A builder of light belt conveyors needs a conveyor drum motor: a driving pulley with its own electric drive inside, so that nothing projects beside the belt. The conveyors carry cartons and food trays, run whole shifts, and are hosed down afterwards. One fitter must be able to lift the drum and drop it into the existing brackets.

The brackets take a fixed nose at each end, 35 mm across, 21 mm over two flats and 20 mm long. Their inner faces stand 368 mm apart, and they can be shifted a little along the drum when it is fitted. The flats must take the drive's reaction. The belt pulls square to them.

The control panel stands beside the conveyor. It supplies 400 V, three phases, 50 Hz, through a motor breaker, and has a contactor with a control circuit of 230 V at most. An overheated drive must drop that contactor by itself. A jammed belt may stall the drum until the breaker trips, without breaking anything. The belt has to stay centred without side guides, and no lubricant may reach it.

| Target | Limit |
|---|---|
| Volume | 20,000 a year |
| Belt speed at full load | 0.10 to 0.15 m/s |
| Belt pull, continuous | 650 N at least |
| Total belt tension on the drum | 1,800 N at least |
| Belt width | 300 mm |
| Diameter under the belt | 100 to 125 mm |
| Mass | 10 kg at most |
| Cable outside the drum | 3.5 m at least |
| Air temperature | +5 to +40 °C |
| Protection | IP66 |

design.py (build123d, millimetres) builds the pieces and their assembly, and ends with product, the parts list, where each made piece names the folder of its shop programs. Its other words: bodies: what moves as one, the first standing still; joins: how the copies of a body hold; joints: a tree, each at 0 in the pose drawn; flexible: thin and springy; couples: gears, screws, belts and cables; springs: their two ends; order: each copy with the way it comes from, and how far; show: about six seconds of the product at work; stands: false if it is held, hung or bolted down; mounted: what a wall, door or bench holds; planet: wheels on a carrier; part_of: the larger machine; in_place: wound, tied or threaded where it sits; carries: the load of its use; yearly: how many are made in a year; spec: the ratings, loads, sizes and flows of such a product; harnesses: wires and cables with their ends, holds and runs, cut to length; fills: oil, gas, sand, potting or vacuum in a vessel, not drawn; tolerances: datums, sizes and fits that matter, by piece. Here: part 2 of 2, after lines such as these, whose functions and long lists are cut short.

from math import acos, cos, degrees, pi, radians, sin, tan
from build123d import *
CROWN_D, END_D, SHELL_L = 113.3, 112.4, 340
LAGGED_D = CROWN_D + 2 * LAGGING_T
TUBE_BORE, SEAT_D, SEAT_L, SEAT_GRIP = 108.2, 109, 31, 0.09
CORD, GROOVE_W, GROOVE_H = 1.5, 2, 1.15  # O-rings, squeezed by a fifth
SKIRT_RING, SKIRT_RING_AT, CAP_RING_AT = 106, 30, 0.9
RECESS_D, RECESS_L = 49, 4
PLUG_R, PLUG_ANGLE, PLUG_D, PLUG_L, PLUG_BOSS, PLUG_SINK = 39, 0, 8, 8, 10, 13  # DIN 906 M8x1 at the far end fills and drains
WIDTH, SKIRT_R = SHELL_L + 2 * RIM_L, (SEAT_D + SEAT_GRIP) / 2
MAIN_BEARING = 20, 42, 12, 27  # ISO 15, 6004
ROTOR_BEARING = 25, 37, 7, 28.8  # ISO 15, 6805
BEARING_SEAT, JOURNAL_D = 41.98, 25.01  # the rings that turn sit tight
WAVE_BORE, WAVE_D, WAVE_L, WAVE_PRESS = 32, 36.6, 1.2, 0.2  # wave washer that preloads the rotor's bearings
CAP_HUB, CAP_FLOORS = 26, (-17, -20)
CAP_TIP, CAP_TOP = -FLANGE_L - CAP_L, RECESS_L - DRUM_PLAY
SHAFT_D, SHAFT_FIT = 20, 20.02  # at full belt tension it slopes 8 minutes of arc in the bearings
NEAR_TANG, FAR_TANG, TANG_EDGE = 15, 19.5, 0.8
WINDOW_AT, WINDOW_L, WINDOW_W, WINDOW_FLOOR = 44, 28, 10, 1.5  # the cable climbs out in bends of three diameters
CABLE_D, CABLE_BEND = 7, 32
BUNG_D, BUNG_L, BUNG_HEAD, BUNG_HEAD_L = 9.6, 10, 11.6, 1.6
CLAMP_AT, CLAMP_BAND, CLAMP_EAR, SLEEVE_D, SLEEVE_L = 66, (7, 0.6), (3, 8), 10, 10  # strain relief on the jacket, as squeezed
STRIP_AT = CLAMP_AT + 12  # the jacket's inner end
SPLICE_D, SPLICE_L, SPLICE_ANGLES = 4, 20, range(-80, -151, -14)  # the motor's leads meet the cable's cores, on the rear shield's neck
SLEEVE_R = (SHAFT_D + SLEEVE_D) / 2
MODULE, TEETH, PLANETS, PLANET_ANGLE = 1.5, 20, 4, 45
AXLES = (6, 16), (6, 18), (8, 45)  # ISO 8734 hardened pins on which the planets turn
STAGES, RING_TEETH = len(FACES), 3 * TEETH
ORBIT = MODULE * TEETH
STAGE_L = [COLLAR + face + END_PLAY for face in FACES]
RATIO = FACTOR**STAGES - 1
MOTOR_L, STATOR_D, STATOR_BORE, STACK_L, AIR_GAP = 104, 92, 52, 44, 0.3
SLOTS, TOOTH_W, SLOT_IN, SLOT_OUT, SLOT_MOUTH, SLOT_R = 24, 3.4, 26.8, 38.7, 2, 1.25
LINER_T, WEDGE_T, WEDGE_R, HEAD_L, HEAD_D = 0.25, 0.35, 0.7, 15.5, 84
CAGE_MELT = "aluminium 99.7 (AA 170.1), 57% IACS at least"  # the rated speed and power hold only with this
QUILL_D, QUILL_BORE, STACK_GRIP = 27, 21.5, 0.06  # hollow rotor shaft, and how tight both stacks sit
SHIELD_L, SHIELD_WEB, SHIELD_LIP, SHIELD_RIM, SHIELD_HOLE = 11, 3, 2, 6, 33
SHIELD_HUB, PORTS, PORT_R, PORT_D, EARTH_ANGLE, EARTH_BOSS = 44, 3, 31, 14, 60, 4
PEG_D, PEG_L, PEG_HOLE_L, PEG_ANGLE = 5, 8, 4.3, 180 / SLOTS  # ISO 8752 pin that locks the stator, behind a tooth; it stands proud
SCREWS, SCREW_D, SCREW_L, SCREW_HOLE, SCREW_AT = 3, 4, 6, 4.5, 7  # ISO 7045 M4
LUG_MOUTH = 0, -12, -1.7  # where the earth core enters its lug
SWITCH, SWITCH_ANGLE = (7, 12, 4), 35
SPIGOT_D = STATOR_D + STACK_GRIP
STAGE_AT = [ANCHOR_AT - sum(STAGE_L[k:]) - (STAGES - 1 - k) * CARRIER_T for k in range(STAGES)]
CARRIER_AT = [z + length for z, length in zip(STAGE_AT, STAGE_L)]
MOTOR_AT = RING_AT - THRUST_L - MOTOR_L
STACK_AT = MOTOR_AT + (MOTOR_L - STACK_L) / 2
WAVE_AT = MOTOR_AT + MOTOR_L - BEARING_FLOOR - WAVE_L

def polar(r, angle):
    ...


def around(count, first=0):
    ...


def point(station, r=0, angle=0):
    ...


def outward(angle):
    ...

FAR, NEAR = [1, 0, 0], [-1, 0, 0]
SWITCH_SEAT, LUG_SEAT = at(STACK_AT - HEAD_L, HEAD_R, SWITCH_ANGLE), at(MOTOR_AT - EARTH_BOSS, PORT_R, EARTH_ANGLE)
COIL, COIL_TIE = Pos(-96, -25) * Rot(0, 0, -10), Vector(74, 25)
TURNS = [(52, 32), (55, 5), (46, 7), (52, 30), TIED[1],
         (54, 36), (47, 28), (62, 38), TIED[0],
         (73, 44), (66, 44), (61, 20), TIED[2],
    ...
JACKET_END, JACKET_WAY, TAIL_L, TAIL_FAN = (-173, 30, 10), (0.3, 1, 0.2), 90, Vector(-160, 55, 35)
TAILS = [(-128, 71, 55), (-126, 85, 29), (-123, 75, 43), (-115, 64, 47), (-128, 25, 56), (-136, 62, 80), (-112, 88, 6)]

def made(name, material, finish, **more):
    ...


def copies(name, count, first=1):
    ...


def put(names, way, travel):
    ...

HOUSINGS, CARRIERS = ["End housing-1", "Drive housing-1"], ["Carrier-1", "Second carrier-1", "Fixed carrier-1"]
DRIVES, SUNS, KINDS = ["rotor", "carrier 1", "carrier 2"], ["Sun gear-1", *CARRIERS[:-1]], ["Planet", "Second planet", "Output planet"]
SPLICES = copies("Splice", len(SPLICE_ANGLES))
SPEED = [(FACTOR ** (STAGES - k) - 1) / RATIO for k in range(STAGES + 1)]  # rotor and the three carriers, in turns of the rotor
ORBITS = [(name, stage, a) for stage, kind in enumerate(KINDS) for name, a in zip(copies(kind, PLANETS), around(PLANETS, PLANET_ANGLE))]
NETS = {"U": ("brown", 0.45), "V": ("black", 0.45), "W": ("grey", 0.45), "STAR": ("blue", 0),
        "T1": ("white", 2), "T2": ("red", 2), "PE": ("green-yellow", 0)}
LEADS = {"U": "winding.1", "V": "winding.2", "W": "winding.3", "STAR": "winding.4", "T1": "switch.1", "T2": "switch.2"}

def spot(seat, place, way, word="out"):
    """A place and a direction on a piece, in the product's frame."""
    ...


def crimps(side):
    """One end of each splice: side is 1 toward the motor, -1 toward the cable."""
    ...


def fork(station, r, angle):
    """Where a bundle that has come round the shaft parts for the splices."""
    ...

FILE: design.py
def coil(quarters, steps=6):
    """Points along these turns, from where the cable comes down from the cap."""
    points = []
    for k in range(2, steps * (len(quarters) - 1)):
        a, b = Vector(quarters[k // steps]), Vector(quarters[k // steps + 1])
        r, z, _ = a + (b - a) * sin(pi / 2 * (k % steps) / steps) ** 2
        points.append(list((COIL * Pos(*polar(r, -90 * k / steps), z)).position))
    return points


# The leads are fused to the coils' ends, sleeved and laced in before the stator is varnished; their common sleeve is glass braid
MOTOR_LEADS = {
    "name": "Motor leads", "after": "Thermal switch-1",
    "ends": {"winding": {"on": "Winding-1", "by": "weld", "at": point(STACK_AT - HEAD_L, PORT_R + 1), "out": NEAR, "row": outward(90), "pitch": 2.5},
             "switch": {"on": "Thermal switch-1", "by": "lead", **spot(SWITCH_SEAT, (0, -SWITCH[1] / 2, -SWITCH[2] / 2), (0, -1, 0)),
                        "row": outward(SWITCH_ANGLE), "pitch": 3},
             **crimps(1)},
    "holds": {"port": {"by": "Lead grommet-1", "at": point(MOTOR_AT + SHIELD_WEB / 2, PORT_R), "along": NEAR, "after": "@stator"},
              "fork": fork(MOTOR_AT - 6, 24, -58)},
    "runs": [["winding", 12.5, "port"], ["switch", 22, "port"], {"via": ["port", 33, "fork"], "cover": "white sleeve"},
             *[["fork", length, net] for net, length in zip(LEADS, (14, 18, 23, 27, 32, 37))]],
    "wires": [[net, pin, f"{net}.1", f"0.5 mm2 PTFE 600 V {NETS[net][0]}", NETS[net][1]] for net, pin in LEADS.items()],
}

# Glue-lined shrink shuts its inner end against the oil. The earth core is the longest, so that it would tear last
CAP_BEND = [point(CAP_FLOORS[0] - x, CABLE_BEND - r, 75) for r, x in (polar(CABLE_BEND, a) for a in range(15, 91, 15))]
SUPPLY_CABLE = {
    "name": "Supply cable", "after": "Cable clamp-1",
    "ends": {**{f"{net} tail": {"by": "open", "at": tip, "out": list((TAIL_FAN - tip).normalized())} for net, tip in zip(NETS, TAILS)},
             "outer": {"by": "strip", "at": JACKET_END, "along": JACKET_WAY, "pitch": 0},
             "inner": {"by": "strip", "at": point(STRIP_AT, SLEEVE_R), "along": FAR, "pitch": 0},
             **crimps(-1),
             "PE": {"on": "Earth screw-1", "drawn": "Earth lug-1", "by": "ring M4", "after": "Earth lug-1", "fitted_in_place": True,
                    **spot(LUG_SEAT, LUG_MOUTH, (0, -1, 0))}},
    "holds": {"seal": {"by": "Cable seal-1", "at": point(BUNG_L / 2 - NEAR_TANG), "along": FAR, "after": "Cable seal-1"},
              "clamp": {"by": "Clamp sleeve-1", "at": point(CLAMP_AT, SLEEVE_R), "along": FAR, "after": "Clamp sleeve-1"},
              "fork": fork(STRIP_AT + 7, 17, -48)},
    "runs": [{"via": ["seal", 3940, *CAP_BEND, *coil(TURNS), (-180, -5, 10), "outer"], "dressed": True},
             ["seal", 80, point(WINDOW_AT - 20), point(WINDOW_AT - 1, SLEEVE_R / 2), "clamp"],
             {"via": ["clamp", STRIP_AT - CLAMP_AT, "inner"], "cover": "shrink"}, ["inner", 68, "PE"], ["inner", 18, "fork"],
             *[["fork", length, net] for net, length in zip(LEADS, (14, 18, 22, 26, 29, 33))],
             *[["outer", TAIL_L, f"{net} tail"] for net in NETS]],
    "cables": [{"kind": "7G0.5 oil-resistant PVC cable, 300/500 V, 105 C, black", "d": CABLE_D, "from": "outer", "to": "inner",
                "cores": [[net, net, net, *core] for net, core in NETS.items()]}],
    "wires": [[net, *ends, f"0.5 mm2 {colour}", amps] for net, (colour, amps) in NETS.items()  # the same cores, where the jacket is stripped
              for ends in ((f"{net} tail.1", f"outer.{net}"), (f"inner.{net}", f"{net}.1"))],
}

product = {
    "name": "Conveyor drum motor",
    "yearly": 20000,
    "part_of": "belt conveyor",
    "stands": False,
    "mounted": ["Cable cap-1", "Plain cap-1"],
    "pieces": {
        **made("Shell", "stainless steel 304", "stainless steel"),
        **made("Lagging", "rubber NBR", "black rubber"),
        **made("End housing", "aluminium A380", "aluminium"),
        **made("Drive housing", "aluminium A380", "aluminium"),
        **made("Deflector seal", "rubber NBR", "black rubber"),
        **made("Label", "polyester film", "#c9a51c plastic"),
        # such caps are usually die cast; solid round their threads they are too thick for that and are forged
        **made("Cable cap", "aluminium 6061-T6", "aluminium"),
        **made("Plain cap", "aluminium 6061-T6", "aluminium"),
        **made("Fixed shaft", "stainless steel 420", "stainless steel"),  # bar sold quenched and tempered
        **made("Cable seal", "rubber NBR", "black rubber"),
        **made("Grommet", "rubber NBR", "black rubber"),
        **made("Stator core", "electrical steel M400-50A", "steel"),
        **made("Slot liner", "polyester film", "white plastic"),
        **made("Slot wedge", "PET", "white plastic"),  # polyester film, sold formed to a channel
        **made("Winding", "copper winding", "copper"),
        **made("Motor casing", "steel DC01", "steel"),
        **made("Rear shield", "aluminium A380", "aluminium"),
        **made("Front shield", "aluminium A380", "aluminium"),
        **made("Rotor core", "electrical steel M400-50A", "steel"),
        **made("Rotor cage", CAGE_MELT, "aluminium"),
        **made("Rotor shaft", "steel C45", "steel"),
        **made("Sun gear", "PA6-GF30", "black plastic"),
        **made("Planet", "acetal (POM)", "white plastic"),
        **made("Second planet", "acetal (POM)", "white plastic"),
        **made("Output planet", "acetal (POM)", "white plastic"),
        **made("Carrier", "PA6-GF30", "black plastic"),
        **made("Second carrier", "PA6-GF30", "black plastic"),
        **made("Fixed carrier", "aluminium A380", "aluminium"),
        **made("Ring gear", "PA6-GF30", "black plastic"),
        **{f"{kind} pin": {"bought": f"dowel pin ISO 8734 {d}x{length}, hardened and ground", "material": "bearing steel 100Cr6", "finish": "steel"}
           for kind, (d, length) in zip(KINDS, AXLES)},
        **{f"Main bearing {ring}": {"bought": "BEARING 6004, 2RS C3, greased, retaining compound on the outer ring",
                                    "material": "bearing steel 100Cr6", "grams": grams} for ring, grams in (("inner", 20), ("outer", 50))},
        **{f"Rotor bearing {ring}": {"bought": "BEARING 6805"} for ring in ("inner", "outer")},
        "Wave washer": {"bought": "wave spring washer 32 x 36.6 x 0.3, 2.5 high free, 40 N at 1.2", "material": "spring steel",
                        "finish": "blackened steel", "grams": 0.6, "flexible": True},
        "Oil seal": {"bought": "radial shaft seal DIN 3760 AS 20x35x7", "material": "rubber NBR", "finish": "black rubber", "grams": 9},
        "Oil plug": {"bought": "taper screw plug DIN 906 M8x1, thread sealant", "material": "stainless steel 304", "finish": "stainless steel", "grams": 2,
                     "threads": [{"male": True, "d": PLUG_D, "pitch": 1, "from": [0, 0, 0], "to": [0, 0, -PLUG_L]}]},
        "Housing O-ring": {"bought": "ORING 106x1.5", "material": "rubber NBR"},
        "Cap O-ring": {"bought": "ORING 18x1.5", "material": "rubber NBR"},
        "Set screw": {"bought": "ISO4026 M8x10 A2, thread lock", "finish": "stainless steel"},
        "Casing screw": {"bought": "ISO7045 M4x6, thread lock"},
        "Earth screw": {"bought": "ISO7045 M4x8"},
        "Earth washer": {"bought": "DIN137 M4"},
        "Cross pin": {"bought": "spring pin ISO 8752 8x35", "material": "spring steel", "finish": "blackened steel"},
        "Stator pin": {"bought": "spring pin ISO 8752 5x8", "material": "spring steel", "finish": "blackened steel"},
        "Cable clamp": {"bought": "stepless ear clamp 27.1, band 7 x 0.6", "material": "stainless steel 304", "finish": "stainless steel"},
        "Clamp sleeve": {"bought": "rubber cable sleeve, bore 7, wall 2, 10 long, oil resistant", "material": "rubber NBR", "finish": "black rubber"},
        "Splice tie": {"bought": "cable tie 3.6 x 150, ETFE, for hot oil", "material": "ETFE", "finish": "blue plastic"},
        "Coil tie": {"bought": "cable tie 2.5 x 100", "material": "PA6", "finish": "light grey plastic"},  # for shipping
        "Lead grommet": {"bought": "push-in grommet for a 14 hole in a 3 wall, oil resistant", "material": "rubber NBR", "finish": "black rubber"},
        "Splice": {"bought": "crimp butt connector 0.5 to 1 mm2, nylon insulated, 600 V 105 C", "finish": "red plastic", "grams": 1},
        "Earth lug": {"bought": "ring terminal DIN 46234 4-1", "material": "copper", "finish": "tin"},
        "Thermal switch": {"bought": "bimetal thermal cut-out 130 C 250 V 2.5 A, insulated, self-resetting", "finish": "steel", "grams": 2},
    },
    "bodies": {  # ring gear and first sun turn with their bodies, but have play on their ribs and keys
        "frame": ["Fixed shaft-1"],
        "drum": ["Shell-1", "Lagging-1", *HOUSINGS, "Label-1", "Oil plug-1", "Ring gear-1",
                 *[f"{name}-{k}" for name in ("Housing O-ring", "Deflector seal", "Oil seal", "Main bearing outer") for k in (1, 2)]],
        "rotor": ["Rotor shaft-1", "Rotor core-1", "Rotor cage-1", "Sun gear-1", *copies("Rotor bearing inner", 2)],
        "carrier 1": ["Carrier-1", *copies("Planet pin", PLANETS)],
        "carrier 2": ["Second carrier-1", *copies("Second planet pin", PLANETS)],
        **{name.lower(): [name] for name, _, _ in ORBITS},
    },
    "joins": [
        *[[housing, other, "press"] for k, housing in enumerate(HOUSINGS, 1)
          for other in ("Shell-1", f"Main bearing outer-{k}", f"Oil seal-{k}", f"Deflector seal-{k}")],
        *[[housing, "Shell-1", "glue"] for housing in HOUSINGS],
        ["Ring gear-1", "Drive housing-1", "snap"],
        *[[carrier, pin, how] for carrier, kind, how in zip(CARRIERS, KINDS, ("overmould", "overmould", "press")) for pin in copies(f"{kind} pin", PLANETS)],
        ["Label-1", "End housing-1", "glue"],
        ["Lagging-1", "Shell-1", "overmould"],
        *[[piece, "Fixed shaft-1", "press"] for piece in ("Cable seal-1", "Grommet-1")],
        ["Lead grommet-1", "Rear shield-1", "press"],
        *[["Cable clamp-1", other, "clamp"] for other in ("Fixed shaft-1", "Clamp sleeve-1")],
        *[["Splice tie-1", other, "tie"] for other in ("Rear shield-1", *SPLICES)],
        *[[piece, "Motor casing-1", "press"] for piece in ("Stator core-1", "Rear shield-1", "Front shield-1")],  # these fits only centre
        *[["Stator pin-1", other, "press"] for other in ("Motor casing-1", "Stator core-1")],
        *[[liner, other, "glue"] for liner in copies("Slot liner", SLOTS) for other in ("Stator core-1", "Winding-1")],
        *[[piece, "Winding-1", "glue"] for piece in (*copies("Slot wedge", SLOTS), "Thermal switch-1")],
        ["Rotor cage-1", "Rotor core-1", "overmould"],
        *[["Rotor shaft-1", other, "press"] for other in ("Rotor core-1", *copies("Rotor bearing inner", 2))],
        *[[f"Cross pin-{k}", other, "press"] for k, hub in ((1, "Rear shield-1"), (2, "Fixed carrier-1")) for other in (hub, "Fixed shaft-1")],
    ],
    "joints": [  # the turning carriers have no bearing: their planets centre them
        *[{"name": body, "type": "hinge", "on": "frame", "moves": body, "at": point(z), "axis": FAR}
          for body, z in (("rotor", STACK_AT), ("drum", RECESS_L), ("carrier 1", CARRIER_AT[0]), ("carrier 2", CARRIER_AT[1]))],
        *[{"name": name.lower(), "type": "hinge", "on": ("carrier 1", "carrier 2", "frame")[stage], "moves": name.lower(),
           "at": point(STAGE_AT[stage] + STAGE_L[stage] / 2, ORBIT, a), "axis": FAR} for name, stage, a in ORBITS],
    ],
    "couples": [
        *[{"follows": name.lower(), "drive": DRIVES[stage], "ratio": SPEED[stage + 1] / SPEED[stage] - 1, "planet": stage < STAGES - 1,
           "between": [name, SUNS[stage]]} for name, stage, _ in ORBITS],
        *[{"follows": DRIVES[k + 1], "drive": DRIVES[k], "ratio": SPEED[k + 1] / SPEED[k], "planet": True,
           "between": [f"{KINDS[k]}-1", SUNS[k]]} for k in range(STAGES - 1)],
        {"follows": "drum", "drive": "output planet-1", "ratio": TEETH / RING_TEETH, "between": ["Ring gear-1", "Output planet-1"]},
    ],
    "springs": [{"copy": "Wave washer-1", "from": ["frame", point(WAVE_AT)], "to": ["frame", point(WAVE_AT + WAVE_L)]}],
    "order": [
        {"group": "stator", "steps": [  # the coils are wound on formers and drawn into the slots together with the wedges
            {"put": ["Stator core-1"]}, put(copies("Slot liner", SLOTS), FAR, 55), put(copies("Slot wedge", SLOTS), FAR, 55),
            {"put": ["Winding-1"], "in_place": "wound"}, put(["Thermal switch-1"], NEAR, 20), put(["Motor casing-1"], FAR, 110),
            put(["Stator pin-1"], outward(PEG_ANGLE), 15)]},  # the press has a stop and keys on a slot and on the casing's hole, so the pin's holes line up
        {"group": "rotor", "steps": [  # the cage isn't pushed on: it is cast in the core
            {"put": ["Rotor core-1"]}, put(["Rotor cage-1"], FAR, 60), put(["Rotor shaft-1"], FAR, 90),
            *[put([f"Rotor bearing inner-{k}", f"Rotor bearing outer-{k}"], way, 25) for k, way in ((1, NEAR), (2, FAR))]]},
        {"group": "motor", "steps": [
            {"put": ["Rear shield-1"]}, put(["Lead grommet-1"], NEAR, 20), put(["@stator"], FAR, 30), put(["@rotor"], FAR, 110),
            put(["Wave washer-1"], FAR, 30), put(["Front shield-1"], FAR, 30),
            *[put(copies("Casing screw", 2, 2 * k + 1), outward(a), 15) for k, a in enumerate(around(SCREWS))],
            put(["Sun gear-1"], FAR, 20)]},
        *[{"group": f"end {k}", "steps": [
            {"put": [HOUSINGS[k - 1]]}, put([f"Housing O-ring-{k}"], back, 20), put([f"Oil seal-{k}"], way, 30),
            put([f"Main bearing inner-{k}", f"Main bearing outer-{k}"], way, 25)]} for k, way, back in ((1, NEAR, FAR), (2, FAR, NEAR))],
        *[{"group": f"stage {k}", "steps": [{"put": [carrier]}, put(copies(f"{kind} pin", PLANETS), NEAR, 20), put(copies(kind, PLANETS), NEAR, 35)]}
          for k, (carrier, kind) in enumerate(zip(CARRIERS, KINDS), 1)],
        {"group": "shell", "steps": [  # the lagging isn't pushed on: it is vulcanised on the shell
            {"put": ["Shell-1"]}, put(["Lagging-1"], FAR, 380)]},
        {"put": ["Fixed shaft-1"]}, put(["@motor"], FAR, 300), put(["Cross pin-1"], outward(180), 70),
        # The stripped cable, its seal already on it, is pushed up the duct and through the open clamp; the ear is pinched once the sleeve is in.
        put(["Grommet-1"], outward(0), 20), put(["Cable clamp-1"], NEAR, 100), put(["Clamp sleeve-1"], FAR, 15), put(["Cable seal-1"], NEAR, 20),
        # The splices are crimped in the open, 20 above the neck, then swung round it, which takes up the slack.
        *[put([splice], outward(a), 20) for splice, a in zip(SPLICES, SPLICE_ANGLES)], {"put": ["Splice tie-1"], "in_place": "tied"},
        put(["Earth lug-1"], NEAR, 20), put(["Earth washer-1"], NEAR, 20), put(["Earth screw-1"], NEAR, 25),
        # what comes from the near end is threaded over the cable; the oil goes in before the plug
        put(["Ring gear-1"], FAR, 160), put(["@stage 1"], FAR, 160), put(["@stage 2"], FAR, 140), put(["@stage 3"], FAR, 120),
        put(["Cross pin-2"], outward(180), 80), put(["@end 2"], FAR, 70), put(["@shell"], NEAR, 380), put(["@end 1"], NEAR, 70),
        put(["Deflector seal-1"], NEAR, 30), put(["Oil plug-1", "Deflector seal-2"], FAR, 30), put(["Label-1", "Cap O-ring-1"], NEAR, 30),
        put(["Cable cap-1"], NEAR, 30), put(["Plain cap-1"], FAR, 30), put(copies("Set screw", 2), outward(0), 60),
        {"put": ["Coil tie-1"], "in_place": "tied"},
    ],
    "harnesses": [MOTOR_LEADS, SUPPLY_CABLE],
    "fills": [{"in": "Shell-1", "of": "mineral oil", "litres": 0.6}],
    "carries": [{"on": ["Shell-1"], "newtons": 2000, "way": outward(90)}],  # belt tension, square to the flats
    # Watts and rpm are the rotor's output; the motor draws about 170 W. Celsius is the air's; the oil runs about 45 warmer.
    "spec": {"size": [WIDTH - 2 * CAP_TIP, LAGGED_D, LAGGED_D], "grams": 8400, "volts": 400, "watts": 110, "rpm": 1365, "ip": 66, "celsius": [5, 40],
             "work": [{"drive": "rotor", "by": "motor", "out": "drum", "travel": 360 / RATIO, "newtons": 41600, "rated": 770}],
             "loads": [{"joint": "drum", "newton_metres": 41.6}, {"joint": "rotor", "newton_metres": 0.77}, {"in": "Shell-1", "bar": 0.3}],
             "mates": [*[[housing, "housing seat 6004"] for housing in HOUSINGS], ["Fixed shaft-1", "shaft seat 6004"],
                       ["Cable cap-1", "drum bracket 35 x 21"], ["Plain cap-1", "drum bracket 35 x 21"]]},
    "tolerances": {
        "Shell": {"features": [{"at": [SEAT_D / 2, 0, z], "size": "JS7"} for z in (SEAT_L / 2, SHELL_L - SEAT_L / 2)]},
        **{housing: {"features": [{"at": [SKIRT_R, 0, SKIRT_RING_AT - GROOVE_W], "size": "js7"},
                                  {"at": [BEARING_SEAT / 2, 0, RECESS_L + MAIN_BEARING[2] / 2], "size": "JS6"}]}
           for housing in ("End housing", "Drive housing")},
        "Fixed shaft": {"features": [{"at": [SHAFT_D / 2, 0, WIDTH / 2], "size": [-0.02, 0]}]},  # the bar is bought ground to g6, so that the inner rings slide
        "Rotor core": {"features": [{"at": [QUILL_D / 2, 0, STACK_L / 2], "size": "H7"}]},
        "Motor casing": {"features": [{"at": [0, STATOR_D / 2, MOTOR_L / 2], "size": "JS7"}]},
        **{shield: {"features": [{"at": [0, SPIGOT_D / 2, SCREW_AT], "size": "js7"}, {"at": [0, ROTOR_BEARING[1] / 2, SCREW_AT], "size": "JS6"}]}
           for shield in ("Rear shield", "Front shield")},
    },
    "show": [{"move": {"rotor": 720 * RATIO}, "seconds": 6, "steady": True}],
}
